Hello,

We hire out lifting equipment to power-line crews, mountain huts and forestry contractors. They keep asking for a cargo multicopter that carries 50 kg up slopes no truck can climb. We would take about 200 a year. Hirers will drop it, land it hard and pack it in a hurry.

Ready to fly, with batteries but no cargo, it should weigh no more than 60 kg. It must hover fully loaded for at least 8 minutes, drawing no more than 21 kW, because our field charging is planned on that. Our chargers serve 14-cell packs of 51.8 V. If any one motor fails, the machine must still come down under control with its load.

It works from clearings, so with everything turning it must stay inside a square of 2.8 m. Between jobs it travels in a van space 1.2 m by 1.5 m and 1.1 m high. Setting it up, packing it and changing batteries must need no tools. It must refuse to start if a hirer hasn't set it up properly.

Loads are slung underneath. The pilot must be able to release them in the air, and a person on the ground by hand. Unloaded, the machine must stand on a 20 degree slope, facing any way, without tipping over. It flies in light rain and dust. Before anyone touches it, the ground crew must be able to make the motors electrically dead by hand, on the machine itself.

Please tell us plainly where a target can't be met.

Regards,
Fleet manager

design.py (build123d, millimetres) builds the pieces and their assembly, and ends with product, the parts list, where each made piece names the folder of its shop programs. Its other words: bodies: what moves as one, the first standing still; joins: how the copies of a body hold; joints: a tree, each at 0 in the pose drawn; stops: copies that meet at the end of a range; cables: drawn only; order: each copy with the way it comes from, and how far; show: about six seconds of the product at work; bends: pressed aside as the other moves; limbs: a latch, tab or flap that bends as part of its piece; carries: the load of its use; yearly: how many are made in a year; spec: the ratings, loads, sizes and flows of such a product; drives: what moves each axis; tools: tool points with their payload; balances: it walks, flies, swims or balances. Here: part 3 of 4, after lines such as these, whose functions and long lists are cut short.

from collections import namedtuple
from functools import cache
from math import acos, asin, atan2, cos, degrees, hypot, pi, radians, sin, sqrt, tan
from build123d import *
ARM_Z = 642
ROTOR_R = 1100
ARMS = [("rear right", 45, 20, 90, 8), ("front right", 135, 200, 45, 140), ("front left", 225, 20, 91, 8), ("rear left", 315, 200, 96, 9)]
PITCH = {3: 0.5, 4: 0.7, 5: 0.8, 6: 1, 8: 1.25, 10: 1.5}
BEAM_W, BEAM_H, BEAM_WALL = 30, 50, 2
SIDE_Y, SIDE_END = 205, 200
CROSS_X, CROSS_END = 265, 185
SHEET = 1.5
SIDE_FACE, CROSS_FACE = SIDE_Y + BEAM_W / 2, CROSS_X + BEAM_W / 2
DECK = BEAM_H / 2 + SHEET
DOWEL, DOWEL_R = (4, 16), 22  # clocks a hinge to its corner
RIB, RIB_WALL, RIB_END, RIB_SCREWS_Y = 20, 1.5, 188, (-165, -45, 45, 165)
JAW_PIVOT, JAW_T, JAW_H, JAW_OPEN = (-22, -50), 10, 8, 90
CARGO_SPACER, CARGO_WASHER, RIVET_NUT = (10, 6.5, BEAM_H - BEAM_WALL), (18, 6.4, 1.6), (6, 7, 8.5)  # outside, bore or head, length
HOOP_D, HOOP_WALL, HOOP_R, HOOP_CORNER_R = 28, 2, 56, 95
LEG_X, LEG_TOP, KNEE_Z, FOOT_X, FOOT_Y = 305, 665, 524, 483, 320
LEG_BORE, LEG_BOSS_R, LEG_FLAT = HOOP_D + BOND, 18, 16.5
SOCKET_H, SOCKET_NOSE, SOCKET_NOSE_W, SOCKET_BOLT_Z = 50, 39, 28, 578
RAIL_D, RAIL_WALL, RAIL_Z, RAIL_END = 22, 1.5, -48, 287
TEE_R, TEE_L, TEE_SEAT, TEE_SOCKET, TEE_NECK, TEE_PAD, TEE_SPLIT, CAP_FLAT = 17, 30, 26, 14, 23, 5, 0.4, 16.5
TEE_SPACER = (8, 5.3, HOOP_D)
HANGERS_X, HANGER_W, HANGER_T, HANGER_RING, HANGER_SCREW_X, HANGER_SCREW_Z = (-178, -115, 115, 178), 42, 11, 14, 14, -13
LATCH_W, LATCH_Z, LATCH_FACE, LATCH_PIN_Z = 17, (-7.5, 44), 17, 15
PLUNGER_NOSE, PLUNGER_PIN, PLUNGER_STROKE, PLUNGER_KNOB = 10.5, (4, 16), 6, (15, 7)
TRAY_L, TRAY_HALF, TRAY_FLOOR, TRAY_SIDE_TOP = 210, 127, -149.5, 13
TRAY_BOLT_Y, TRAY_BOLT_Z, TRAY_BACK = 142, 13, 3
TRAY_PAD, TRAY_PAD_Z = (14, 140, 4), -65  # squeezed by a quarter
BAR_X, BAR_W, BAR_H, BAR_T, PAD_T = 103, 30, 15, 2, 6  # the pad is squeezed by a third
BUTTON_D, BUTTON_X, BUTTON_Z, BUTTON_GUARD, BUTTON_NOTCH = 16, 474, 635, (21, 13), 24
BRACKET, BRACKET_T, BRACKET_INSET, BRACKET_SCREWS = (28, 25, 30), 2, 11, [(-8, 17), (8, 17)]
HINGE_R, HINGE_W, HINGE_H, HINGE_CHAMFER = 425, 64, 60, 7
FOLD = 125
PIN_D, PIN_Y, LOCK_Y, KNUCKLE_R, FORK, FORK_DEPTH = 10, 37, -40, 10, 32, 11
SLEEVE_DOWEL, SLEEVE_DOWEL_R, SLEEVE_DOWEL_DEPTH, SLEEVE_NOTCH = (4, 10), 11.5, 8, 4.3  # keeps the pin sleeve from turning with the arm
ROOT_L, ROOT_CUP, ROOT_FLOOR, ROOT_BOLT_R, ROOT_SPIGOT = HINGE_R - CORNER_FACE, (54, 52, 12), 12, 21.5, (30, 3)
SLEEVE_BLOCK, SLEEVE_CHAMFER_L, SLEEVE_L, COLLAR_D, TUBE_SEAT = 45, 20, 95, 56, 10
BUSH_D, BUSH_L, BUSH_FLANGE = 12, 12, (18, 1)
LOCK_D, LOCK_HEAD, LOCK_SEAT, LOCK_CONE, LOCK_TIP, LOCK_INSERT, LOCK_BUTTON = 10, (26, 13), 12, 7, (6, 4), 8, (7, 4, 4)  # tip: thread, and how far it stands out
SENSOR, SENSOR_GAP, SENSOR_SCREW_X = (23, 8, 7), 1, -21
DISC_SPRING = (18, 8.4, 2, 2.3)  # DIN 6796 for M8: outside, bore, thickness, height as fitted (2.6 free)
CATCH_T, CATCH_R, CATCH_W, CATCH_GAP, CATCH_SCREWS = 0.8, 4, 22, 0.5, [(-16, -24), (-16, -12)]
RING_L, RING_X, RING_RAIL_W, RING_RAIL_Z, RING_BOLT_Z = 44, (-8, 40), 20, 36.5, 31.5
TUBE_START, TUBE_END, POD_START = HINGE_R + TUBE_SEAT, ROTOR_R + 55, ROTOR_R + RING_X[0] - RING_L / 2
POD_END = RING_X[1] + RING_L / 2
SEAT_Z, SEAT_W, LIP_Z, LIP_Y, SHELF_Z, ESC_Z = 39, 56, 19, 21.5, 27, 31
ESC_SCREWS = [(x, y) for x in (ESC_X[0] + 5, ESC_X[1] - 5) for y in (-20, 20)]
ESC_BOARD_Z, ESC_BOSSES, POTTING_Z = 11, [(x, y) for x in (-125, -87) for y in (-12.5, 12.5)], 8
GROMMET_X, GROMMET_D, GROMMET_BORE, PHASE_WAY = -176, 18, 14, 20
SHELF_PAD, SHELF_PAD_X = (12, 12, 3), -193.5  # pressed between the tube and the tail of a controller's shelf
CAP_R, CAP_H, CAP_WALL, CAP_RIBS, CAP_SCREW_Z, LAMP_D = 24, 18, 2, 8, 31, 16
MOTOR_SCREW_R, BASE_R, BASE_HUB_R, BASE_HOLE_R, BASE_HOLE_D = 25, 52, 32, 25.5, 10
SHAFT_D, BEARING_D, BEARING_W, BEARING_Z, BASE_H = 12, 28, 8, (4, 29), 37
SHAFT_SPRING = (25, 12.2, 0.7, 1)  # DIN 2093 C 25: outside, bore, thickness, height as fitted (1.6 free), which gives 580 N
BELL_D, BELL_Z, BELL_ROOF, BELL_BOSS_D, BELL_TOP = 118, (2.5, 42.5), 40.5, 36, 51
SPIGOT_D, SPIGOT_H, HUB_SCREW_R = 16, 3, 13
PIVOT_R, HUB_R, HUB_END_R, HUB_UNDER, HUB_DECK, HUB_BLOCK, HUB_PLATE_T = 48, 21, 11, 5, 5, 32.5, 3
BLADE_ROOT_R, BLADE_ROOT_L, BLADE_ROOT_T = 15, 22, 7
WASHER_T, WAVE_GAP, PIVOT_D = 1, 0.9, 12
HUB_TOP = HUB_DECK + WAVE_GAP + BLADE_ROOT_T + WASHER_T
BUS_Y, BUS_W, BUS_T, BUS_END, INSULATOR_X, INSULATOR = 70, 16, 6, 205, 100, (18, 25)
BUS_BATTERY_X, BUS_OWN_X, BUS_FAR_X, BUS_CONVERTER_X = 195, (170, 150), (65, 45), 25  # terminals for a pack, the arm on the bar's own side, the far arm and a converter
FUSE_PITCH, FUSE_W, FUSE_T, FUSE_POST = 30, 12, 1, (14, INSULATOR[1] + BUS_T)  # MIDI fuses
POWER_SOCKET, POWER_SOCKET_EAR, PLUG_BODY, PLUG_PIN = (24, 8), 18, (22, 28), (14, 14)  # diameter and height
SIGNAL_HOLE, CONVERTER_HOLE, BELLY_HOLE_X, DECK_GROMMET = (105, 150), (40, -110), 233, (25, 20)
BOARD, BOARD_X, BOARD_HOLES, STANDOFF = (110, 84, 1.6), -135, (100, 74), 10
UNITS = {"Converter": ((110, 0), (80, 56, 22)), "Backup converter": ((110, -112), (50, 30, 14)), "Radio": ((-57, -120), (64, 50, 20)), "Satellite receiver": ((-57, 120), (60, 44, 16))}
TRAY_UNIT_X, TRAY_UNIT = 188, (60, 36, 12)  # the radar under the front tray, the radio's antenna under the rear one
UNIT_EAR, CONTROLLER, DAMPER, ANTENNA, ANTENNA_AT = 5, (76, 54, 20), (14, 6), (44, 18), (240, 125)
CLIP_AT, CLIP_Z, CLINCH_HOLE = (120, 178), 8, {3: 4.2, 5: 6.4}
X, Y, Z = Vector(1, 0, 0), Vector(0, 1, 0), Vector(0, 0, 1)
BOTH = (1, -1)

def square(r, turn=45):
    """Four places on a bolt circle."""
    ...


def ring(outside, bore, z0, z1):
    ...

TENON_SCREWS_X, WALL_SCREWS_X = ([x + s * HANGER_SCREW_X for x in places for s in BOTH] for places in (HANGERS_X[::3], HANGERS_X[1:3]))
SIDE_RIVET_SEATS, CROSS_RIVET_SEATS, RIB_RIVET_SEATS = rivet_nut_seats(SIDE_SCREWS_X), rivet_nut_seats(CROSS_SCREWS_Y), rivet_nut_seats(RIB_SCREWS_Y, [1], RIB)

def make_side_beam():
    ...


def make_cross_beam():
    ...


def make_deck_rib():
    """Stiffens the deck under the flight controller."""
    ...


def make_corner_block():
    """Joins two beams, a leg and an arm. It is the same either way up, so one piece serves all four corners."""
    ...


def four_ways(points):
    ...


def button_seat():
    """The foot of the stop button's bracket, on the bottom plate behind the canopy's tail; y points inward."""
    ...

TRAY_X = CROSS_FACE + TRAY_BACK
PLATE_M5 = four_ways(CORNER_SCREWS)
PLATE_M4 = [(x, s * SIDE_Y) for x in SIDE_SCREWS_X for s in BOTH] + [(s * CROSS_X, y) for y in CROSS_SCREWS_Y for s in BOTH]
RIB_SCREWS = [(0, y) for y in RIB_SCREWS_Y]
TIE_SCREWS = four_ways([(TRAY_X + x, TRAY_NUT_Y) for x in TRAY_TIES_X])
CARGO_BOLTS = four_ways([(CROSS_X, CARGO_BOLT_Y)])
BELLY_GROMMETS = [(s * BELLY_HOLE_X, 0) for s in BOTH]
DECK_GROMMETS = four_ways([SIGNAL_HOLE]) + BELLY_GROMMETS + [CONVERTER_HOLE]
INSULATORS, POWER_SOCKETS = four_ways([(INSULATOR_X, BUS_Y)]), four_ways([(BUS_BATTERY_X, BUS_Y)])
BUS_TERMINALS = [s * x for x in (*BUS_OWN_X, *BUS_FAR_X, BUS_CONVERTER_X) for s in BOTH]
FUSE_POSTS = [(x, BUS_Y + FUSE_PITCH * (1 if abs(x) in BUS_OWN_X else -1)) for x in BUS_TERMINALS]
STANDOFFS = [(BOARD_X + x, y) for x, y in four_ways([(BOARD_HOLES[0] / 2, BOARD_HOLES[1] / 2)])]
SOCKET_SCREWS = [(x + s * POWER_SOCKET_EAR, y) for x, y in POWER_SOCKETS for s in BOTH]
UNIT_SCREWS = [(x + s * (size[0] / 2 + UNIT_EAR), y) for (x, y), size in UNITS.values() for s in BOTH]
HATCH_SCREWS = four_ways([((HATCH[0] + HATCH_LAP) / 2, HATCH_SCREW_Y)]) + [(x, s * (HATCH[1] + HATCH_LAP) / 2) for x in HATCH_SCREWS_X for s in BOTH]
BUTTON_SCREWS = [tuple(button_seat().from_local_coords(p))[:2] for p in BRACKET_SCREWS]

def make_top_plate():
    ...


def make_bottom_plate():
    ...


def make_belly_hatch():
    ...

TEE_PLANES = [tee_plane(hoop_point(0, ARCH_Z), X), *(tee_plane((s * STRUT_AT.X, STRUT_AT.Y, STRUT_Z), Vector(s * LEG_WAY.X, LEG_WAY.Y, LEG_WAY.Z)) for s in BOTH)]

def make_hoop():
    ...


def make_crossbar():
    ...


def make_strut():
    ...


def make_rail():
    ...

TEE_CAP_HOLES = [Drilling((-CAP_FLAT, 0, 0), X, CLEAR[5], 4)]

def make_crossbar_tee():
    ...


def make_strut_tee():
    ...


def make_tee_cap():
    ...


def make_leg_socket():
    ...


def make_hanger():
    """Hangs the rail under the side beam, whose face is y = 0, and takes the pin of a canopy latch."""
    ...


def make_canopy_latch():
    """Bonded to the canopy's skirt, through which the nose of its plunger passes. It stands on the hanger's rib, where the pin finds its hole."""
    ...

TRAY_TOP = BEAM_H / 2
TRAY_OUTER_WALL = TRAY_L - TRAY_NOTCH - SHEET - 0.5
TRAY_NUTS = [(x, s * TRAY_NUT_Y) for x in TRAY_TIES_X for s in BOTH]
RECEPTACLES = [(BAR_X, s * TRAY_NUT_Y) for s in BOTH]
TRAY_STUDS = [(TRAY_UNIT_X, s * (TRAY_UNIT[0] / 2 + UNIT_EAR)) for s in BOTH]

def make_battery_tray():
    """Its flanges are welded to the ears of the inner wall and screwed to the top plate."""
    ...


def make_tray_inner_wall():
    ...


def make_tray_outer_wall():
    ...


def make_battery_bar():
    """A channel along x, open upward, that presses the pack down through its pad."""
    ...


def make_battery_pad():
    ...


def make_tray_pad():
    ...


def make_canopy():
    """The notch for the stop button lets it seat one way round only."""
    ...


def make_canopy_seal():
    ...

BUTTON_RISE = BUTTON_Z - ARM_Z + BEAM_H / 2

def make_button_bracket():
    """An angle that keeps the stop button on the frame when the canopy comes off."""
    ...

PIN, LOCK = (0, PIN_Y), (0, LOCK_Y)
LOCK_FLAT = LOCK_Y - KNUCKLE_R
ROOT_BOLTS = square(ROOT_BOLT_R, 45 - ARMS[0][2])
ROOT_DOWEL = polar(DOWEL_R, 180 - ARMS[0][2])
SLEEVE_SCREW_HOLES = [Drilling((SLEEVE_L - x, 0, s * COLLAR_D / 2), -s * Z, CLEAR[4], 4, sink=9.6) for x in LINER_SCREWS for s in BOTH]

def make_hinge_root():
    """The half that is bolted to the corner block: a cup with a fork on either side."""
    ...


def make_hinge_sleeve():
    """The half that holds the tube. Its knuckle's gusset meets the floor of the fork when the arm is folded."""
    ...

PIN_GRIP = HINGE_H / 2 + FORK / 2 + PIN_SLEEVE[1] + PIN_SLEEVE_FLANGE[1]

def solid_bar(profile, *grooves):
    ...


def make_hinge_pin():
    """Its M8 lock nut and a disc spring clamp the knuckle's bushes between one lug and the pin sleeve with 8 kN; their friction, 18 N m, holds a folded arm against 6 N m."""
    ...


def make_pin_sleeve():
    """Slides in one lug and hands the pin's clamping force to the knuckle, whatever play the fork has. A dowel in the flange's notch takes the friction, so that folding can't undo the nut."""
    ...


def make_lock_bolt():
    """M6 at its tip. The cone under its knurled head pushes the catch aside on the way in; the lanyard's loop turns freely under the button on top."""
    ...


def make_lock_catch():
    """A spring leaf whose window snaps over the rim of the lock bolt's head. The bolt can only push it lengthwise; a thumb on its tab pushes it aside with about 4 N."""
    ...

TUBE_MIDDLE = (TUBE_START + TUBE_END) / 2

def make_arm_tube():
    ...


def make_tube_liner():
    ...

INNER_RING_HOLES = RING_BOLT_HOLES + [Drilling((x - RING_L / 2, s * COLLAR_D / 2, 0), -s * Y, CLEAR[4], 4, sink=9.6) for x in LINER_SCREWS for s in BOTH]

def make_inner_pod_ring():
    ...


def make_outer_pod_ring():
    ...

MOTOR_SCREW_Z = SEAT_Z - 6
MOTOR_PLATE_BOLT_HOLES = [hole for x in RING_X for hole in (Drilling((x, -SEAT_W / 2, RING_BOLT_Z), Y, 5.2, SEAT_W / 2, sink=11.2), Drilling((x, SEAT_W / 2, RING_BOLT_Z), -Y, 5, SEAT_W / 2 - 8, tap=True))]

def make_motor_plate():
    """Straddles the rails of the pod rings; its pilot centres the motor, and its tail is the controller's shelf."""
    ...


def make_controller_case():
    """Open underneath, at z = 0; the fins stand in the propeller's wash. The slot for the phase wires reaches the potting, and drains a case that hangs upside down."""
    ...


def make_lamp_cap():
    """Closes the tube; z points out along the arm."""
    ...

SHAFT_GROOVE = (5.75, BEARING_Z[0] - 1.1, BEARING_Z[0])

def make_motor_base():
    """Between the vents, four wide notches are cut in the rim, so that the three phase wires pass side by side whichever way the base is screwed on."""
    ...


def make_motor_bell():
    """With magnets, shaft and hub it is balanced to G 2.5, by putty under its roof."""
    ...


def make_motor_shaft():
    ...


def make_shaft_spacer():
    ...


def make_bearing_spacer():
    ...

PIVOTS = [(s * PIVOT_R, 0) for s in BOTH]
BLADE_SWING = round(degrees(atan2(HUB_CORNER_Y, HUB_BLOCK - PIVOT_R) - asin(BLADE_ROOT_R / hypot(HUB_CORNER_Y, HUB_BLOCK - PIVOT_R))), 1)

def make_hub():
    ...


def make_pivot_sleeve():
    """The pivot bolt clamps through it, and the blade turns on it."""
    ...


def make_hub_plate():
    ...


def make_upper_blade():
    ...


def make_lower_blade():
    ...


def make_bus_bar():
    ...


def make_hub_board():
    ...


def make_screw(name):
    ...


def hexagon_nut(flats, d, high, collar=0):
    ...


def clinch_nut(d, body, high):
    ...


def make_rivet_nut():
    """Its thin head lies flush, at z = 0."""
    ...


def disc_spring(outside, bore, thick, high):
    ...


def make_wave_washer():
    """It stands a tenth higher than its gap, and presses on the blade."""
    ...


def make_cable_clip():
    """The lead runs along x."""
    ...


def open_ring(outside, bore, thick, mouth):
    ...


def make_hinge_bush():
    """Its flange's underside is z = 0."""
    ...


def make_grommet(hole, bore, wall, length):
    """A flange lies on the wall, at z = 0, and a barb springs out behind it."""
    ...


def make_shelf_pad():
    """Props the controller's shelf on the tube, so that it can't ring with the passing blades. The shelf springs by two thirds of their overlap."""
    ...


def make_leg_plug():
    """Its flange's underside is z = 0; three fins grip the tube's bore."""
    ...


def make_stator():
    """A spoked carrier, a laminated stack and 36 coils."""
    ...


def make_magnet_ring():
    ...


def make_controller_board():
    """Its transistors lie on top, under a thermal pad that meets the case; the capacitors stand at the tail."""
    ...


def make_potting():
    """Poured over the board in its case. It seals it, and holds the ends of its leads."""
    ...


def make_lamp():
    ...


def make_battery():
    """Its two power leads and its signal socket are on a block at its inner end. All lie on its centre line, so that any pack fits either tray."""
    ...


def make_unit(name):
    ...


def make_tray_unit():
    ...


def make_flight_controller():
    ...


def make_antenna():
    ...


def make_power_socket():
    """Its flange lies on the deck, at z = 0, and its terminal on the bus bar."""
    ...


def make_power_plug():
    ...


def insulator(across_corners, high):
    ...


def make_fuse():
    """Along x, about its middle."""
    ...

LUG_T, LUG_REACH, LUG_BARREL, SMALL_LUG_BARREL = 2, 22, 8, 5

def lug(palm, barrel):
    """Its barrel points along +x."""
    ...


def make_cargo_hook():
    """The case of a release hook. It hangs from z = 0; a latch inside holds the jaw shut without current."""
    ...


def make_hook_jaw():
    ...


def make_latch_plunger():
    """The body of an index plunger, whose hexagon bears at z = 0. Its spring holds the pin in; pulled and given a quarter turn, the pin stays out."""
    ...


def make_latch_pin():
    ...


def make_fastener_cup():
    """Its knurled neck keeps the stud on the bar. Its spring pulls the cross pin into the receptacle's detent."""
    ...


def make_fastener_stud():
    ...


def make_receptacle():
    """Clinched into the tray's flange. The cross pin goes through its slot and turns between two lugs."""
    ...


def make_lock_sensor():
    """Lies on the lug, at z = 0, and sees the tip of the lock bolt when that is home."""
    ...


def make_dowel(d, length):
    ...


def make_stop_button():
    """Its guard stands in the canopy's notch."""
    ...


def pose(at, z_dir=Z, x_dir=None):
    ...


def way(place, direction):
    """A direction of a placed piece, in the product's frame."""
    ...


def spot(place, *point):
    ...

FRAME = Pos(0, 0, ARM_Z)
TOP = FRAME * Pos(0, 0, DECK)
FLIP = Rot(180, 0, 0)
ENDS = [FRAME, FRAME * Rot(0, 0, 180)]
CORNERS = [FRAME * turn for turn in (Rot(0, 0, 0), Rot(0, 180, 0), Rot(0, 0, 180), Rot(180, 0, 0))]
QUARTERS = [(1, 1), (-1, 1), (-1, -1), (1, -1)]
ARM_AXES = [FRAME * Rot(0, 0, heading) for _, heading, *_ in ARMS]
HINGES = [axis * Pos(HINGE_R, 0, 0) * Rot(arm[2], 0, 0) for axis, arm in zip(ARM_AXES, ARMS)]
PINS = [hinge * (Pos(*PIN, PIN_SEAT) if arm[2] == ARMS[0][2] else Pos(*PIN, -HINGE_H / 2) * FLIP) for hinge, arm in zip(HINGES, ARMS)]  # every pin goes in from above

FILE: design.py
PODS = [axis * Pos(ROTOR_R, 0, 0) for axis in ARM_AXES]
DRIVES = [pod * turn for pod in PODS for turn in (Rot(0, 0, 0), FLIP)]
MOTORS = [drive * Pos(0, 0, SEAT_Z) for drive in DRIVES]
PROP_ANGLES = [s * (heading - arm[1]) for arm in ARMS for s, heading in zip(BOTH, arm[3:])]
ROTORS = [motor * Rot(0, 0, angle) for motor, angle in zip(MOTORS, PROP_ANGLES)]
HUBS = [rotor * Pos(0, 0, BELL_TOP) for rotor in ROTORS]
PIVOT_FEET = [hub * Rot(0, 0, turn) * Pos(PIVOT_R, 0, HUB_DECK) for hub in HUBS for turn in (0, 180)]
# Thrust presses a blade on its plain washer; the wave washer is on the other side. Heights of plain washer, blade and wave washer, upper and lower:
STACKS = [(WAVE_GAP + BLADE_ROOT_T, WAVE_GAP + BLADE_ROOT_T / 2, 0), (0, WASHER_T + BLADE_ROOT_T / 2, WASHER_T + BLADE_ROOT_T - 0.1)]
PLAIN_WASHERS, BLADES, WAVE_WASHERS = ([foot * Pos(0, 0, STACKS[k // 2 % 2][n]) for k, foot in enumerate(PIVOT_FEET)] for n in range(3))
SIDE_BEAMS, CROSS_BEAMS = ([end * place for end in ENDS] for place in (Pos(0, SIDE_Y, 0), Pos(CROSS_X, 0, 0) * Rot(0, 0, 90)))
RIB_PLACE = FRAME * Pos(0, 0, (BEAM_H - RIB) / 2) * Rot(0, 0, 90)
LEGS = [FRAME * Pos(s * LEG_X, t * SIDE_Y, 0) * Rot(0, 0, 90 - 90 * s) for s, t in QUARTERS]
HOOPS = [Rot(0, 0, 0), Rot(0, 0, 180)]
TEES = [hoop * Location(plane) for hoop in HOOPS for plane in TEE_PLANES]
HANGERS = [end * Pos(x, SIDE_FACE, 0) for end in ENDS for x in HANGERS_X]
TRAYS = [end * Pos(TRAY_X, 0, 0) for end in ENDS]
TIPS = [pod * pose((POD_END, 0, 0), X, Z) for pod in PODS]
CATCHES = [hinge * Pos(0, LOCK_FLAT - CATCH_GAP, 0) for hinge in HINGES]
RINGS = [[pod * Pos(x, 0, 0) for pod in PODS] for x in RING_X]
BUS_TOP = BEAM_H / 2 - INSULATOR[1]
BUS_FOOT = BUS_TOP - BUS_T
# One lug a lead: on the fuse posts for plus, under the bar at -y for minus. Each points to its arm's side, a converter's to -y.
LUGS = [(x, FRAME * Pos(x, y, z) * Rot(0, 0, 90 if abs(x) in on_left else -90) * FLIP)
        for places, z, on_left in ((FUSE_POSTS, BUS_FOOT - FUSE_T, BUS_OWN_X), ([(x, -BUS_Y) for x in BUS_TERMINALS], BUS_FOOT, BUS_FAR_X)) for x, y in places]
FUSES = [(x, FRAME * Pos(x, (BUS_Y + y) / 2, BUS_FOOT) * Rot(0, 0, 90) * FLIP) for x, y in FUSE_POSTS]
BATTERIES = [tray * Pos(TRAY_OUTER_WALL / 2, 0, TRAY_FLOOR + SHEET) for tray in TRAYS]
FASTENERS = [tray * Pos(*p, TRAY_TOP + BAR_T) for tray in TRAYS for p in RECEPTACLES]
TRAY_UNITS = [tray * Pos(TRAY_UNIT_X, 0, TRAY_FLOOR) * Rot(0, 0, 90) * FLIP for tray in TRAYS]
HOOKS = [end * Pos(CROSS_X, 0, -DECK) for end in ENDS]
PLUNGERS = [hanger * pose((0, LATCH_FACE, LATCH_PIN_Z), Y, X) for hanger in HANGERS]
BRACKET_PLACE = FRAME * Location(button_seat())
BUTTON = BRACKET_PLACE * pose((0, 0, BUTTON_RISE), -Y, X)
SENSORS = [hinge * Pos(*LOCK, -HINGE_H / 2) * FLIP for hinge in HINGES]
ON_SIDE = Location(Plane.YZ)


def each(places, *offsets):
    return [place * offset for place in places for offset in offsets]


def on(place, points, z=0):
    return [place * Pos(x, y, z) for x, y in points]


def under(points, z=-DECK):
    return [FRAME * Pos(x, y, z) * FLIP for x, y in points]


def heads(holes, sunk=0):
    """Where the screws of these holes bear."""
    return [pose(Vector(h.at) + Vector(h.along) * sunk, -Vector(h.along)) for h in holes]


def feeding(places, converters):
    """Of the lugs or fuses, those of the converters or those of the motors."""
    return [place for x, place in places if (abs(x) == BUS_CONVERTER_X) == converters]


RIVETED = [*((place, SIDE_RIVET_SEATS) for place in SIDE_BEAMS), *((place, CROSS_RIVET_SEATS) for place in CROSS_BEAMS), (RIB_PLACE, RIB_RIVET_SEATS)]
DECK_NUTS = SOCKET_SCREWS + UNIT_SCREWS
PLACES = {
    "Side beam": SIDE_BEAMS,
    "Cross beam": CROSS_BEAMS,
    "Deck rib": [RIB_PLACE],
    "Rivet nut": [nut for place, seats in RIVETED for nut in each([place], *heads(seats))],
    "Corner block": CORNERS,
    "Top plate": [FRAME * Pos(0, 0, BEAM_H / 2)],
    "Bottom plate": [FRAME * Pos(0, 0, -DECK)],
    "Corner screw": under(PLATE_M5) + on(TOP, PLATE_M5),
    "Plate screw": under(PLATE_M4) + on(TOP, PLATE_M4),
    "Rib screw": on(TOP, RIB_SCREWS),
    "Belly hatch": [FRAME * Pos(0, 0, -DECK - SHEET)],
    "Hatch screw": under(HATCH_SCREWS, -DECK - SHEET),
    "Cargo hook": HOOKS,
    "Hook jaw": HOOKS,
    "Cargo washer": on(FRAME, CARGO_BOLTS, BEAM_H / 2),
    "Cargo bolt": on(FRAME, CARGO_BOLTS, BEAM_H / 2 + CARGO_WASHER[2]),
    "Cargo spacer": on(FRAME, CARGO_BOLTS, BEAM_WALL - BEAM_H / 2),
    "Hoop": HOOPS,
    "Crossbar": [Pos(0, 0, (TEE_PLANES[0].origin + TEE_PLANES[0].x_dir * TEE_SEAT).Z) * Rot(0, 0, 90)],
    "Strut": [Pos(p.X, 0, p.Z) * Rot(0, 0, 90) for p in (plane.origin + plane.x_dir * TEE_SEAT for plane in TEE_PLANES[1:])],
    "Crossbar tee": TEES[::3],
    "Strut tee": [TEES[k] for k in (1, 5, 2, 4)],
    "Tee cap": TEES,
    "Tee spacer": each(TEES, pose((HOOP_D / 2, 0, 0), -X)),
    "Tee bolt": each(TEES, *heads(TEE_CAP_HOLES)),
    "Rail": each(ENDS, Pos(0, SIDE_Y, RAIL_Z)),
    "Hanger": HANGERS,
    "Tenon screw": each(ENDS, *(pose((x, SIDE_FACE - BEAM_W, HANGER_SCREW_Z), -Y) for x in TENON_SCREWS_X)),
    "Hanger screw": each(ENDS, *(pose((x, SIDE_FACE - BEAM_WALL, HANGER_SCREW_Z), -Y) for x in WALL_SCREWS_X)),
    "Leg plug": each(LEGS, Pos(0, 0, LEG_TOP - ARM_Z)),
    "Leg socket": LEGS,
    "Socket bolt": [FRAME * pose((s * LEG_X, t * (SIDE_Y + LEG_FLAT), SOCKET_BOLT_Z - ARM_Z), t * Y) for s, t in QUARTERS],
    "Socket nut": [FRAME * pose((s * LEG_X, t * (SIDE_Y - LEG_FLAT), SOCKET_BOLT_Z - ARM_Z), -t * Y) for s, t in QUARTERS],
    "Leg bolt": each(LEGS, pose((LEG_FLAT, 0, 0), X)),
    "Battery tray": TRAYS,
    "Tray inner wall": each(TRAYS, Pos(-TRAY_BACK, 0, 0) * ON_SIDE),
    "Tray outer wall": each(TRAYS, Pos(TRAY_OUTER_WALL, 0, 0) * ON_SIDE),
    "Tray bolt": each(TRAYS, *(pose((0, y, z), X) for y, z in four_ways([(TRAY_BOLT_Y, TRAY_BOLT_Z)]))),
    "Tray nut": each(TRAYS, *(pose((-TRAY_BACK - BEAM_W, y, z), -X) for y, z in four_ways([(TRAY_BOLT_Y, TRAY_BOLT_Z)]))),
    "Clinch nut": each(TRAYS, *(Pos(*p, TRAY_TOP - SHEET) * FLIP for p in TRAY_NUTS)),
    "Tie screw": on(TOP, TIE_SCREWS),
    "Tray pad": each(TRAYS, pose((0, 0, TRAY_PAD_Z), X, Y), pose((TRAY_OUTER_WALL, 0, TRAY_PAD_Z), -X, Y),
                     *(pose((TRAY_OUTER_WALL / 2, s * (TRAY_HALF - SHEET), TRAY_PAD_Z), -s * Y, X) for s in BOTH)),
    "Tray stud": each(TRAYS, *(Pos(*p, TRAY_FLOOR + SHEET) * FLIP for p in TRAY_STUDS)),
    "Stud nut": each(TRAYS, *(Pos(*p, TRAY_FLOOR - 3) * FLIP for p in TRAY_STUDS)),
    "Battery": BATTERIES,
    "Battery bar": each(TRAYS, Pos(BAR_X, 0, TRAY_TOP) * Rot(0, 0, 90)),
    "Battery pad": each(TRAYS, Pos(BAR_X, 0, TRAY_TOP - PAD_T)),
    "Fastener cup": FASTENERS,
    "Fastener stud": FASTENERS,
    "Receptacle": FASTENERS,
    "Canopy": [Location()],
    "Canopy seal": each(ENDS, Pos(0, 0, -BEAM_H / 2)),
    "Canopy latch": HANGERS,
    "Latch plunger": PLUNGERS,
    "Latch pin": PLUNGERS,
    "Button bracket": [BRACKET_PLACE],
    "Bracket screw": on(BRACKET_PLACE, BRACKET_SCREWS, BRACKET_T),
    "Stop button": [BUTTON],
    "Button nut": [BUTTON * Pos(0, 0, -BRACKET_T) * FLIP],
    "Hinge root": HINGES,

    "Root dowel": each(HINGES, pose((-ROOT_L - DOWEL[1] / 2, *ROOT_DOWEL), X)),
    "Root bolt": each(HINGES, *(pose((ROOT_FLOOR - ROOT_L, y, z), X) for y, z in ROOT_BOLTS)),
    "Hinge sleeve": HINGES,
    "Hinge bush": each(HINGES, *(pose((*PIN, s * (FORK / 2 - BUSH_FLANGE[1])), s * Z) for s in BOTH)),
    "Pin sleeve": each(HINGES, Pos(*PIN, FORK / 2)),
    "Sleeve dowel": each(HINGES, Pos(-SLEEVE_DOWEL_R, PIN_Y, HINGE_H / 2 - SLEEVE_DOWEL_DEPTH)),
    "Hinge pin": PINS,
    "Disc spring": each(PINS, Pos(0, 0, -PIN_GRIP) * FLIP),
    "Pin nut": each(PINS, Pos(0, 0, -PIN_GRIP - DISC_SPRING[3]) * FLIP),
    "Lock insert": each(HINGES, Pos(*LOCK, -HINGE_H / 2)),
    "Lock sensor": SENSORS,
    "Sensor screw": each(SENSORS, Pos(SENSOR_SCREW_X, 0, SENSOR[2])),
    "Lock bolt": each(HINGES, Pos(*LOCK, HINGE_H / 2)),
    "Lock catch": CATCHES,
    "Catch washer": each(CATCHES, *(pose((x, CATCH_GAP, z), -Y) for x, z in CATCH_SCREWS)),
    "Catch screw": each(CATCHES, *(pose((x, -CATCH_T, z), -Y) for x, z in CATCH_SCREWS)),
    "Arm tube": each(ARM_AXES, Pos(TUBE_MIDDLE, 0, 0)),
    "Tube liner": [place for hinge, axis in zip(HINGES, ARM_AXES) for place in (hinge * pose((SLEEVE_L, 0, 0), -X, Z), axis * pose((POD_START, 0, 0), X, Y))],
    "Liner screw": [place for hinge, collar in zip(HINGES, RINGS[0]) for place in each([hinge], *heads(SLEEVE_SCREW_HOLES, 0.32)) + each([collar], *heads(INNER_RING_HOLES[2:], 0.32))],
    "Inner pod ring": RINGS[0],
    "Outer pod ring": RINGS[1],
    "Lamp cap": TIPS,
    "Lamp": TIPS,
    "Cap screw": each(TIPS, *(Pos(s * CAP_SCREW_Z, 0, CAP_WALL) for s in BOTH)),
    "Motor plate": DRIVES,
    "Pod bolt": each(DRIVES, *heads(MOTOR_PLATE_BOLT_HOLES[::2])),
    "Pod grommet": each(DRIVES, Pos(GROMMET_X, 0, ESC_Z)),
    "Shelf pad": each(DRIVES, Pos(SHELF_PAD_X, 0, SHELF_Z) * FLIP),
    "Controller case": each(DRIVES, Pos(0, 0, ESC_Z)),
    "Motor controller": each(DRIVES, Pos(0, 0, ESC_Z)),
    "Controller screw": each(DRIVES, *(Pos(*p, ESC_Z + ESC_BOARD_Z) * FLIP for p in ESC_BOSSES)),
    "Potting": each(DRIVES, Pos(0, 0, ESC_Z)),
    "Case screw": each(DRIVES, *(Pos(*p, SHELF_Z) * FLIP for p in ESC_SCREWS)),
    "Motor base": MOTORS,
    "Motor screw": each(DRIVES, *(Pos(*p, MOTOR_SCREW_Z) * FLIP for p in square(MOTOR_SCREW_R))),
    "Stator": MOTORS,
    "Bearing outer ring": each(MOTORS, *(Pos(0, 0, z) for z in BEARING_Z)),
    "Bearing inner ring": each(ROTORS, *(Pos(0, 0, z) for z in BEARING_Z)),
    "Shaft spacer": each(ROTORS, Pos(0, 0, BASE_H)),
    "Bearing spacer": each(ROTORS, Pos(0, 0, BEARING_Z[0] + BEARING_W)),
    "Shaft spring": each(ROTORS, Pos(0, 0, BELL_ROOF) * FLIP),
    "Motor bell": ROTORS,
    "Magnet ring": ROTORS,
    "Motor shaft": ROTORS,
    "Shaft circlip": each(ROTORS, Pos(0, 0, BEARING_Z[0] - 1)),
    "Hub": HUBS,
    "Hub plate": each(HUBS, Pos(0, 0, HUB_TOP)),
    "Hub screw": each(HUBS, *(Pos(*p, HUB_TOP + HUB_PLATE_T) for p in square(HUB_SCREW_R))),
    "Pivot bolt": each(HUBS, *(Pos(*p, HUB_TOP + HUB_PLATE_T) for p in PIVOTS)),
    "Pivot sleeve": PIVOT_FEET,
    "Blade washer": PLAIN_WASHERS,
    "Wave washer": WAVE_WASHERS,
    "Upper blade": [place for k, place in enumerate(BLADES) if k % 4 < 2],
    "Lower blade": [place for k, place in enumerate(BLADES) if k % 4 > 1],
    "Deck grommet": on(TOP, DECK_GROMMETS) + under(BELLY_GROMMETS),
    "Insulator": on(FRAME, INSULATORS, BUS_TOP),
    "Fuse post": on(FRAME, FUSE_POSTS, BUS_FOOT),
    "Insulator screw": on(TOP, INSULATORS + FUSE_POSTS),
    "Bus bar": on(FRAME, [(0, s * BUS_Y) for s in BOTH], BUS_TOP - BUS_T / 2),
    "Bus screw": under(INSULATORS, BUS_FOOT),
    "Motor fuse": feeding(FUSES, False),
    "Converter fuse": feeding(FUSES, True),
    "Fuse screw": under([(x, BUS_Y) for x in BUS_TERMINALS], BUS_FOOT - FUSE_T),
    "Cable lug": feeding(LUGS, False),
    "Converter lug": feeding(LUGS, True),
    "Lug screw": [place * Pos(0, 0, LUG_T) for _, place in LUGS],
    "Cable clip": on(TOP, four_ways([CLIP_AT])),
    "Power socket": on(TOP, POWER_SOCKETS),
    "Power socket screw": on(TOP, SOCKET_SCREWS, 3),
    "Terminal screw": under(POWER_SOCKETS, BUS_FOOT),
    "Power plug": on(TOP, POWER_SOCKETS, POWER_SOCKET[1]),
    "Standoff": on(TOP, STANDOFFS, -SHEET),
    "Hub board": [TOP * Pos(BOARD_X, 0, STANDOFF - SHEET)],
    "Board screw": on(TOP, STANDOFFS, STANDOFF - SHEET + BOARD[2]),
    "Damping pad": on(TOP, four_ways([(CONTROLLER[0] / 2 - 10, CONTROLLER[1] / 2 - 10)])),
    "Flight controller": [TOP * Pos(0, 0, DAMPER[1])],
    **{name: on(TOP, [at]) for name, (at, _) in UNITS.items()},
    "Link antenna": TRAY_UNITS[:1],
    "Radar altimeter": TRAY_UNITS[1:],
    "Unit nut": under(DECK_NUTS, BEAM_H / 2) + on(FRAME, HATCH_SCREWS, -BEAM_H / 2) + under(BUTTON_SCREWS),
    "Unit screw": on(TOP, UNIT_SCREWS, 3),
    "Antenna": on(TOP, [(s * ANTENNA_AT[0], ANTENNA_AT[1]) for s in BOTH]),
}
# Every screw that has no lock nut is bought with a locking patch to DIN 267-28
SCREWS = {
    "Corner screw": "ISO7380 M5x16", "Plate screw": "ISO7380 M4x10", "Rib screw": "ISO7380 M4x10", "Hatch screw": "ISO7380 M3x6", "Cargo bolt": "ISO4762 M6x65", "Tee bolt": "ISO7380 M5x40",
    "Tenon screw": "ISO4762 M5x40", "Hanger screw": "ISO4762 M5x12", "Socket bolt": "ISO7380 M5x40", "Leg bolt": "ISO7380 M6x45", "Tray bolt": "ISO4762 M5x40", "Tie screw": "ISO7380 M5x8",
    "Bracket screw": "ISO7380 M3x6", "Root bolt": "ISO4762 M6x25", "Catch screw": "ISO7380 M3x6", "Sensor screw": "ISO7380 M3x12", "Liner screw": "ISO10642 M4x10", "Cap screw": "ISO7380 M3x8",
    "Pod bolt": "ISO10642 M5x50", "Controller screw": "ISO7380 M3x6", "Case screw": "ISO7380 M3x10", "Motor screw": "ISO4762 M5x14", "Hub screw": "ISO7380 M4x25", "Pivot bolt": "ISO7380 M8x20",
    "Insulator screw": "ISO7380 M5x8", "Bus screw": "ISO4762 M5x12", "Fuse screw": "ISO4762 M5x8", "Lug screw": "ISO4762 M5x8", "Terminal screw": "ISO4762 M8x16",
    "Power socket screw": "ISO7380 M3x8", "Board screw": "ISO7380 M3x6", "Unit screw": "ISO7380 M3x6"}


def copies(name, piece=None):
    piece = piece or make_screw(SCREWS[name])
    return [piece.moved(place) for place in PLACES[name]]


if __name__ == "__main__":
    lock_nut = hexagon_nut(8, 5, 4.7, 1.5)
    assembly = Compound(children=[
        *copies("Side beam", make_side_beam()),  # Side beam
        *copies("Cross beam", make_cross_beam()),  # Cross beam
        *copies("Deck rib", make_deck_rib()),  # Deck rib
        *copies("Corner block", make_corner_block()),  # Corner block
        *copies("Top plate", make_top_plate()),  # Top plate
        *copies("Bottom plate", make_bottom_plate()),  # Bottom plate
        *copies("Belly hatch", make_belly_hatch()),  # Belly hatch
        *copies("Hoop", make_hoop()),  # Hoop
        *copies("Crossbar", make_crossbar()),  # Crossbar
        *copies("Strut", make_strut()),  # Strut
        *copies("Crossbar tee", make_crossbar_tee()),  # Crossbar tee
        *copies("Strut tee", make_strut_tee()),  # Strut tee
        *copies("Tee cap", make_tee_cap()),  # Tee cap
        *copies("Rail", make_rail()),  # Rail
        *copies("Hanger", make_hanger()),  # Hanger
        *copies("Leg socket", make_leg_socket()),  # Leg socket
        *copies("Battery tray", make_battery_tray()),  # Battery tray
        *copies("Tray inner wall", make_tray_inner_wall()),  # Tray inner wall
        *copies("Tray outer wall", make_tray_outer_wall()),  # Tray outer wall
        *copies("Battery bar", make_battery_bar()),  # Battery bar
        *copies("Battery pad", make_battery_pad()),  # Battery pad
        *copies("Tray pad", make_tray_pad()),  # Tray pad
        *copies("Canopy", make_canopy()),  # Canopy
        *copies("Canopy seal", make_canopy_seal()),  # Canopy seal
        *copies("Canopy latch", make_canopy_latch()),  # Canopy latch
        *copies("Button bracket", make_button_bracket()),  # Button bracket
        *copies("Hinge root", make_hinge_root()),  # Hinge root
        *copies("Hinge sleeve", make_hinge_sleeve()),  # Hinge sleeve
        *copies("Hinge pin", make_hinge_pin()),  # Hinge pin
        *copies("Pin sleeve", make_pin_sleeve()),  # Pin sleeve
        *copies("Lock bolt", make_lock_bolt()),  # Lock bolt
        *copies("Lock catch", make_lock_catch()),  # Lock catch
        *copies("Arm tube", make_arm_tube()),  # Arm tube
        *copies("Tube liner", make_tube_liner()),  # Tube liner
        *copies("Inner pod ring", make_inner_pod_ring()),  # Inner pod ring
        *copies("Outer pod ring", make_outer_pod_ring()),  # Outer pod ring
        *copies("Lamp cap", make_lamp_cap()),  # Lamp cap
        *copies("Motor plate", make_motor_plate()),  # Motor plate
        *copies("Controller case", make_controller_case()),  # Controller case
        *copies("Motor base", make_motor_base()),  # Motor base
        *copies("Motor bell", make_motor_bell()),  # Motor bell
        *copies("Motor shaft", make_motor_shaft()),  # Motor shaft
        *copies("Shaft spacer", make_shaft_spacer()),  # Shaft spacer
        *copies("Bearing spacer", make_bearing_spacer()),  # Bearing spacer
        *copies("Hub", make_hub()),  # Hub
        *copies("Hub plate", make_hub_plate()),  # Hub plate
        *copies("Pivot sleeve", make_pivot_sleeve()),  # Pivot sleeve
        *copies("Bus bar", make_bus_bar()),  # Bus bar
        *copies("Hub board", make_hub_board()),  # Hub board
        *copies("Upper blade", make_upper_blade()),  # Upper blade
        *copies("Lower blade", make_lower_blade()),  # Lower blade
        *copies("Stator", make_stator()),  # Stator
        *copies("Magnet ring", make_magnet_ring()),  # Magnet ring
        *copies("Bearing outer ring", ring(BEARING_D, 17.7, 0, BEARING_W)),  # Bearing outer ring
        *copies("Bearing inner ring", ring(17.1, SHAFT_D, 0, BEARING_W)),  # Bearing inner ring
        *copies("Shaft circlip", open_ring(15.6, 2 * SHAFT_GROOVE[0], 1, 2)),  # Shaft circlip
        *copies("Shaft spring", disc_spring(*SHAFT_SPRING)),  # Shaft spring
        *copies("Blade washer", ring(2 * HUB_END_R, PIVOT_D + 0.3, 0, WASHER_T)),  # Blade washer
        *copies("Wave washer", make_wave_washer()),  # Wave washer
        *copies("Disc spring", disc_spring(*DISC_SPRING)),  # Disc spring
        *copies("Hinge bush", make_hinge_bush()),  # Hinge bush
        *copies("Pin nut", hexagon_nut(13, 8, 6.8, 2.4)),  # Pin nut
        *copies("Root dowel", make_dowel(*DOWEL)),  # Root dowel
        *copies("Sleeve dowel", make_dowel(*SLEEVE_DOWEL)),  # Sleeve dowel
        *copies("Lock insert", ring(LOCK_D, LOCK_TIP[0], 0, LOCK_INSERT)),  # Lock insert
        *copies("Lock sensor", make_lock_sensor()),  # Lock sensor
        *copies("Cargo hook", make_cargo_hook()),  # Cargo hook
        *copies("Hook jaw", make_hook_jaw()),  # Hook jaw
        *copies("Latch plunger", make_latch_plunger()),  # Latch plunger
        *copies("Latch pin", make_latch_pin()),  # Latch pin
        *copies("Fastener cup", make_fastener_cup()),  # Fastener cup
        *copies("Fastener stud", make_fastener_stud()),  # Fastener stud
        *copies("Receptacle", make_receptacle()),  # Receptacle
        *copies("Motor controller", make_controller_board()),  # Motor controller
        *copies("Potting", make_potting()),  # Potting
        *copies("Pod grommet", make_grommet(GROMMET_D, GROMMET_BORE, ESC_Z - SHELF_Z, 10)),  # Pod grommet
        *copies("Shelf pad", make_shelf_pad()),  # Shelf pad
        *copies("Deck grommet", make_grommet(*DECK_GROMMET, SHEET, 3.5)),  # Deck grommet
        *copies("Lamp", make_lamp()),  # Lamp
        *copies("Battery", make_battery()),  # Battery
        *copies("Power socket", make_power_socket()),  # Power socket
        *copies("Power plug", make_power_plug()),  # Power plug
        *copies("Insulator", insulator(*INSULATOR)),  # Insulator
        *copies("Fuse post", insulator(*FUSE_POST)),  # Fuse post
        *copies("Motor fuse", make_fuse()),  # Motor fuse
        *copies("Converter fuse", make_fuse()),  # Converter fuse
        *copies("Cable lug", lug(FUSE_W, LUG_BARREL)),  # Cable lug
        *copies("Converter lug", lug(10, SMALL_LUG_BARREL)),  # Converter lug
        *copies("Cable clip", make_cable_clip()),  # Cable clip
        *copies("Flight controller", make_flight_controller()),  # Flight controller
        *copies("Damping pad", solid_bar([(DAMPER[0] / 2, 0), (DAMPER[0] / 2, DAMPER[1])])),  # Damping pad
        *copies("Converter", make_unit("Converter")),  # Converter
        *copies("Backup converter", make_unit("Backup converter")),  # Backup converter
        *copies("Radio", make_unit("Radio")),  # Radio
        *copies("Satellite receiver", make_unit("Satellite receiver")),  # Satellite receiver
        *copies("Radar altimeter", make_tray_unit()),  # Radar altimeter
        *copies("Link antenna", make_tray_unit()),  # Link antenna
        *copies("Antenna", make_antenna()),  # Antenna
        *copies("Stop button", make_stop_button()),  # Stop button
        *copies("Button nut", hexagon_nut(19, BUTTON_D, 3)),  # Button nut
        *copies("Leg plug", make_leg_plug()),  # Leg plug
        *copies("Catch washer", ring(7, 3.2, 0, CATCH_GAP)),  # Catch washer
        *copies("Standoff", ring(CLINCH_HOLE[3], 3, 0, STANDOFF)),  # Standoff
        *copies("Clinch nut", clinch_nut(5, 8.7, 2)),  # Clinch nut
        *copies("Unit nut", clinch_nut(3, 6.3, 1.5)),  # Unit nut
        *copies("Tray stud", solid_bar([(1.5, 0), (1.5, 9.6), (1.15, 10)])),  # Tray stud
        *copies("Stud nut", hexagon_nut(5.5, 3, 2.4, 1.6)),  # Stud nut
        *copies("Rivet nut", make_rivet_nut()),  # Rivet nut
        *copies("Cargo spacer", ring(*CARGO_SPACER[:2], 0, CARGO_SPACER[2])),  # Cargo spacer
        *copies("Cargo washer", ring(*CARGO_WASHER[:2], 0, CARGO_WASHER[2])),  # Cargo washer
        *copies("Tee spacer", ring(*TEE_SPACER[:2], 0, TEE_SPACER[2])),  # Tee spacer
        *copies("Socket nut", lock_nut),  # Socket nut
        *copies("Tray nut", lock_nut),  # Tray nut
        *copies("Corner screw"),  # Corner screw
        *copies("Plate screw"),  # Plate screw
        *copies("Rib screw"),  # Rib screw
        *copies("Hatch screw"),  # Hatch screw
        *copies("Cargo bolt"),  # Cargo bolt
        *copies("Tee bolt"),  # Tee bolt
        *copies("Tenon screw"),  # Tenon screw
        *copies("Hanger screw"),  # Hanger screw
        *copies("Socket bolt"),  # Socket bolt
        *copies("Leg bolt"),  # Leg bolt
        *copies("Tray bolt"),  # Tray bolt
        *copies("Tie screw"),  # Tie screw
        *copies("Bracket screw"),  # Bracket screw
        *copies("Root bolt"),  # Root bolt
        *copies("Catch screw"),  # Catch screw
        *copies("Sensor screw"),  # Sensor screw
        *copies("Liner screw"),  # Liner screw
        *copies("Cap screw"),  # Cap screw
        *copies("Pod bolt"),  # Pod bolt
        *copies("Controller screw"),  # Controller screw
        *copies("Case screw"),  # Case screw
        *copies("Motor screw"),  # Motor screw
        *copies("Hub screw"),  # Hub screw
        *copies("Pivot bolt"),  # Pivot bolt
        *copies("Insulator screw"),  # Insulator screw
        *copies("Bus screw"),  # Bus screw
        *copies("Fuse screw"),  # Fuse screw
        *copies("Lug screw"),  # Lug screw
        *copies("Terminal screw"),  # Terminal screw
        *copies("Power socket screw"),  # Power socket screw
        *copies("Board screw"),  # Board screw
        *copies("Unit screw"),  # Unit screw
    ])


# =====================================================================  The product
def share(name, k=0, of=1):
    """The names of the k-th of several equal shares of a piece's copies."""
    n = len(PLACES[name]) // of
    return [f"{name}-{k * n + i + 1}" for i in range(n)]


def one(name, k=0):
    return f"{name}-{k + 1}"


def xyz(vector):
    return [round(v, 4) + 0 for v in vector]


ROTOR_NAMES = [f"{arm[0]} {level}" for arm in ARMS for level in ("upper", "lower")]
BLADE_NAMES = [f"{rotor} blade {n}" for rotor in ROTOR_NAMES for n in (1, 2)]
HOOK_NAMES, BAR_NAMES = ([f"{end} {thing}" for end in ("rear", "front")] for thing in ("hook", "battery bar"))
LATCH_NAMES, STUD_NAMES = ([f"{thing} {k + 1}" for k in range(len(places))] for thing, places in (("canopy latch", PLUNGERS), ("bar fastener", FASTENERS)))
BEAM_COPIES = share("Side beam") + share("Cross beam") + share("Deck rib")
RIVET_NUTS = list(zip(share("Rivet nut"), (copy for copy, (_, seats) in zip(BEAM_COPIES, RIVETED) for _ in seats)))
BLADE_COPIES = [one("Lower blade" if k % 4 > 1 else "Upper blade", k // 4 * 2 + k % 2) for k in range(len(BLADES))]
ARM_PIECES = ["Hinge sleeve", "Hinge bush", "Arm tube", "Tube liner", "Liner screw", "Inner pod ring", "Outer pod ring", "Lamp cap", "Lamp", "Cap screw", "Motor plate", "Pod bolt",
              "Pod grommet", "Shelf pad", "Controller case", "Motor controller", "Controller screw", "Potting", "Case screw", "Motor base", "Motor screw", "Stator", "Bearing outer ring"]
ROTOR_PIECES = ["Motor bell", "Magnet ring", "Motor shaft", "Shaft spacer", "Bearing spacer", "Shaft spring", "Shaft circlip", "Bearing inner ring", "Hub", "Hub plate", "Hub screw", "Pivot bolt",
                "Pivot sleeve", "Blade washer", "Wave washer"]


def bodies():
    out = {"frame": [one("Top plate")]}
    for k, (name, *_) in enumerate(ARMS):
        out[f"{name} arm"] = [c for piece in ARM_PIECES for c in share(piece, k, 4)]
        out[f"{name} lock"] = [one("Lock bolt", k)]
    for k, name in enumerate(ROTOR_NAMES):
        out[f"{name} rotor"] = [c for piece in ROTOR_PIECES for c in share(piece, k, 8)]
    out["canopy"] = share("Canopy") + share("Canopy latch") + share("Latch plunger")
    for k, name in enumerate(BAR_NAMES):
        out[name] = [c for piece in ("Battery bar", "Battery pad", "Fastener cup") for c in share(piece, k, 2)]
    singles = zip(BLADE_NAMES + HOOK_NAMES + LATCH_NAMES + STUD_NAMES, BLADE_COPIES + share("Hook jaw") + share("Latch pin") + share("Fastener stud"))
    return out | {name: [copy] for name, copy in singles}


PARK_SKEW = -25  # the upper blades of an arm that folds downward are parked aside, clear of the other arm's
LOCK_OUT = 65 * 360
CATCH_ROOT_Z, CATCH_ASIDE = -8, 4  # where a catch bends, and by how many degrees a thumb pushes it off the bolt's head
CANOPY_LIFT, BAR_LIFT, QUARTER_TURN = 120, 30, 90


def stowed(arm):
    """Blades folded together and turned to lie along their arm, with the lock bolt drawn."""
    state = {f"{ARMS[arm][0]} lock": LOCK_OUT}
    for k in (2 * arm, 2 * arm + 1):
        state |= {f"{ROTOR_NAMES[k]} rotor": (90 + PARK_SKEW * (k % 4 == 2) - PROP_ANGLES[k] + 180) % 360 - 180, BLADE_NAMES[2 * k]: 90, BLADE_NAMES[2 * k + 1]: -90}
    return state


def joints():
    out = []
    for k, ((name, *_), hinge) in enumerate(zip(ARMS, HINGES)):
        out += [{"name": f"{name} lock", "type": "screw", "on": "frame", "moves": f"{name} lock", "at": xyz(spot(hinge, *LOCK, 0)), "axis": xyz(way(hinge, Z)),
                 "pitch": PITCH[LOCK_TIP[0]], "range": [0, LOCK_OUT], "after": {f"{name} catch": CATCH_ASIDE}, "comes_out": True},
                {"name": f"{name} fold", "type": "hinge", "on": "frame", "moves": f"{name} arm", "at": xyz(spot(hinge, *PIN, 0)), "axis": xyz(way(hinge, Z)),
                 "range": [0, FOLD], "after": stowed(k) | stowed(k ^ 1), "holds_by": [one("Hinge bush", 2 * k + 1), one("Hinge root", k)]}]
    for k, (name, motor) in enumerate(zip(ROTOR_NAMES, MOTORS)):
        out.append({"name": f"{name} rotor", "type": "hinge", "on": f"{ARMS[k // 2][0]} arm", "moves": f"{name} rotor", "at": xyz(spot(motor, 0, 0, BASE_H / 2)), "axis": xyz(way(motor, Z))})
    for k, (name, place) in enumerate(zip(BLADE_NAMES, BLADES)):
        out.append({"name": name, "type": "hinge", "on": f"{ROTOR_NAMES[k // 2]} rotor", "moves": name, "at": xyz(place.position), "axis": xyz(way(place, Z)),
                    "range": [-BLADE_SWING, BLADE_SWING], "holds_by": [one("Wave washer", k), BLADE_COPIES[k]]})
    for k, (name, hook) in enumerate(zip(HOOK_NAMES, HOOKS)):
        out.append({"name": name, "type": "hinge", "on": "frame", "moves": name, "at": xyz(spot(hook, 0, *JAW_PIVOT)), "axis": xyz(way(hook, -X)),
                    "range": [0, JAW_OPEN], "holds_by": [one("Cargo hook", k), one("Hook jaw", k)]})
    # A battery change takes no tool: the latch pins are drawn, the canopy is lifted off, and each bar's fasteners get a quarter turn.
    unlatched = dict.fromkeys(LATCH_NAMES, PLUNGER_STROKE)
    out.append({"name": "canopy", "type": "slide", "on": "frame", "moves": "canopy", "at": [0, 0, ARM_Z], "axis": xyz(Z), "range": [0, CANOPY_LIFT], "after": unlatched,
                "comes_out": True, "holds_by": "hand"})
    for k, (name, place) in enumerate(zip(LATCH_NAMES, PLUNGERS)):
        out.append({"name": name, "type": "slide", "on": "canopy", "moves": name, "at": xyz(place.position), "axis": xyz(way(place, Z)),
                    "range": [0, PLUNGER_STROKE], "holds_by": [one("Latch plunger", k), one("Latch pin", k)]})
    for k, (name, place) in enumerate(zip(BAR_NAMES, PLACES["Battery bar"])):
        out.append({"name": name, "type": "slide", "on": "frame", "moves": name, "at": xyz(place.position), "axis": xyz(Z), "range": [0, BAR_LIFT],
                    "after": unlatched | {"canopy": CANOPY_LIFT} | dict.fromkeys(STUD_NAMES[2 * k:2 * k + 2], QUARTER_TURN), "comes_out": True, "holds_by": "hand"})
    for k, (name, place) in enumerate(zip(STUD_NAMES, FASTENERS)):
        out.append({"name": name, "type": "hinge", "on": BAR_NAMES[k // 2], "moves": name, "at": xyz(place.position), "axis": xyz(Z),
                    "range": [0, QUARTER_TURN], "holds_by": [one("Fastener cup", k), one("Fastener stud", k)]})
    return out


def stops():
    return [*({"joint": f"{arm[0]} fold", "at": at, "between": [one("Hinge sleeve", k), one("Hinge root", k)]} for k, arm in enumerate(ARMS) for at in (0, FOLD)),
            *({"joint": name, "at": s * BLADE_SWING, "between": [BLADE_COPIES[k], one("Hub", k // 2)]} for k, name in enumerate(BLADE_NAMES) for s in BOTH),
            *({"joint": name, "at": at, "between": [one(moving, k), one(fixed, k)]} for names, end, moving, fixed in (
                (HOOK_NAMES, JAW_OPEN, "Hook jaw", "Cargo hook"), (LATCH_NAMES, PLUNGER_STROKE, "Latch pin", "Latch plunger"), (STUD_NAMES, QUARTER_TURN, "Fastener stud", "Receptacle"))
              for k, name in enumerate(names) for at in (0, end)),
            {"joint": "canopy", "at": 0, "between": [one("Canopy latch"), one("Hanger")]},
            *({"joint": name, "at": 0, "between": [one("Battery bar", k), one("Battery tray", k)]} for k, name in enumerate(BAR_NAMES))]


def joins():
    def pairs(first, second, how):
        """Each copy of the first piece with the copy of the second that carries it."""
        n = len(PLACES[first]) // len(PLACES[second])
        return [[one(first, k), one(second, k // n), how] for k in range(len(PLACES[first]))]

    glued = [("Crossbar tee", "Crossbar"), ("Strut tee", "Strut"), ("Tube liner", "Arm tube"), ("Hinge sleeve", "Arm tube"), ("Inner pod ring", "Arm tube"), ("Outer pod ring", "Arm tube"),
             ("Corner block", "Side beam"), ("Lamp", "Lamp cap"), ("Potting", "Controller case"), ("Magnet ring", "Motor bell"), ("Battery pad", "Battery bar"), ("Canopy seal", "Bottom plate"),
             ("Canopy latch", "Canopy"), ("Damping pad", "Top plate"), ("Damping pad", "Flight controller"), ("Antenna", "Top plate"), ("Cable clip", "Top plate"), ("Leg socket", "Rail"),
             ("Shelf pad", "Motor plate")]
    pressed = [("Stator", "Motor base"), ("Bearing outer ring", "Motor base"), ("Motor shaft", "Motor bell"), ("Hinge bush", "Hinge sleeve"), ("Root dowel", "Corner block"), ("Clinch nut", "Battery tray"),
               ("Receptacle", "Battery tray"), ("Tray stud", "Battery tray"), ("Fastener cup", "Battery bar"), ("Standoff", "Top plate"), ("Leg plug", "Hoop"), ("Sleeve dowel", "Hinge root"),
               ("Power plug", "Power socket")]
    snapped = [("Shaft circlip", "Motor shaft"), ("Pod grommet", "Motor plate")]
    return [*(j for how, listed in (("glue", glued), ("press", pressed), ("snap", snapped)) for p in listed for j in pairs(*p, how)),
            *([one("Corner block", k), one("Cross beam", sx < 0), "glue"] for k, (sx, _) in enumerate(QUARTERS)),
            *([pad, one(("Tray inner wall", "Tray outer wall", "Battery tray", "Battery tray")[k % 4], k // 4), "glue"] for k, pad in enumerate(share("Tray pad"))),
            *([nut, beam_copy, "press"] for nut, beam_copy in RIVET_NUTS),
            *([copy, one("Top plate" if k < len(on_deck) else "Bottom plate"), how] for name, on_deck, how in (("Unit nut", DECK_NUTS, "press"), ("Deck grommet", DECK_GROMMETS, "snap"))
              for k, copy in enumerate(share(name))),
            *pairs("Tray inner wall", "Battery tray", "weld"), *pairs("Tray outer wall", "Battery tray", "weld")]  # TIG, before coating
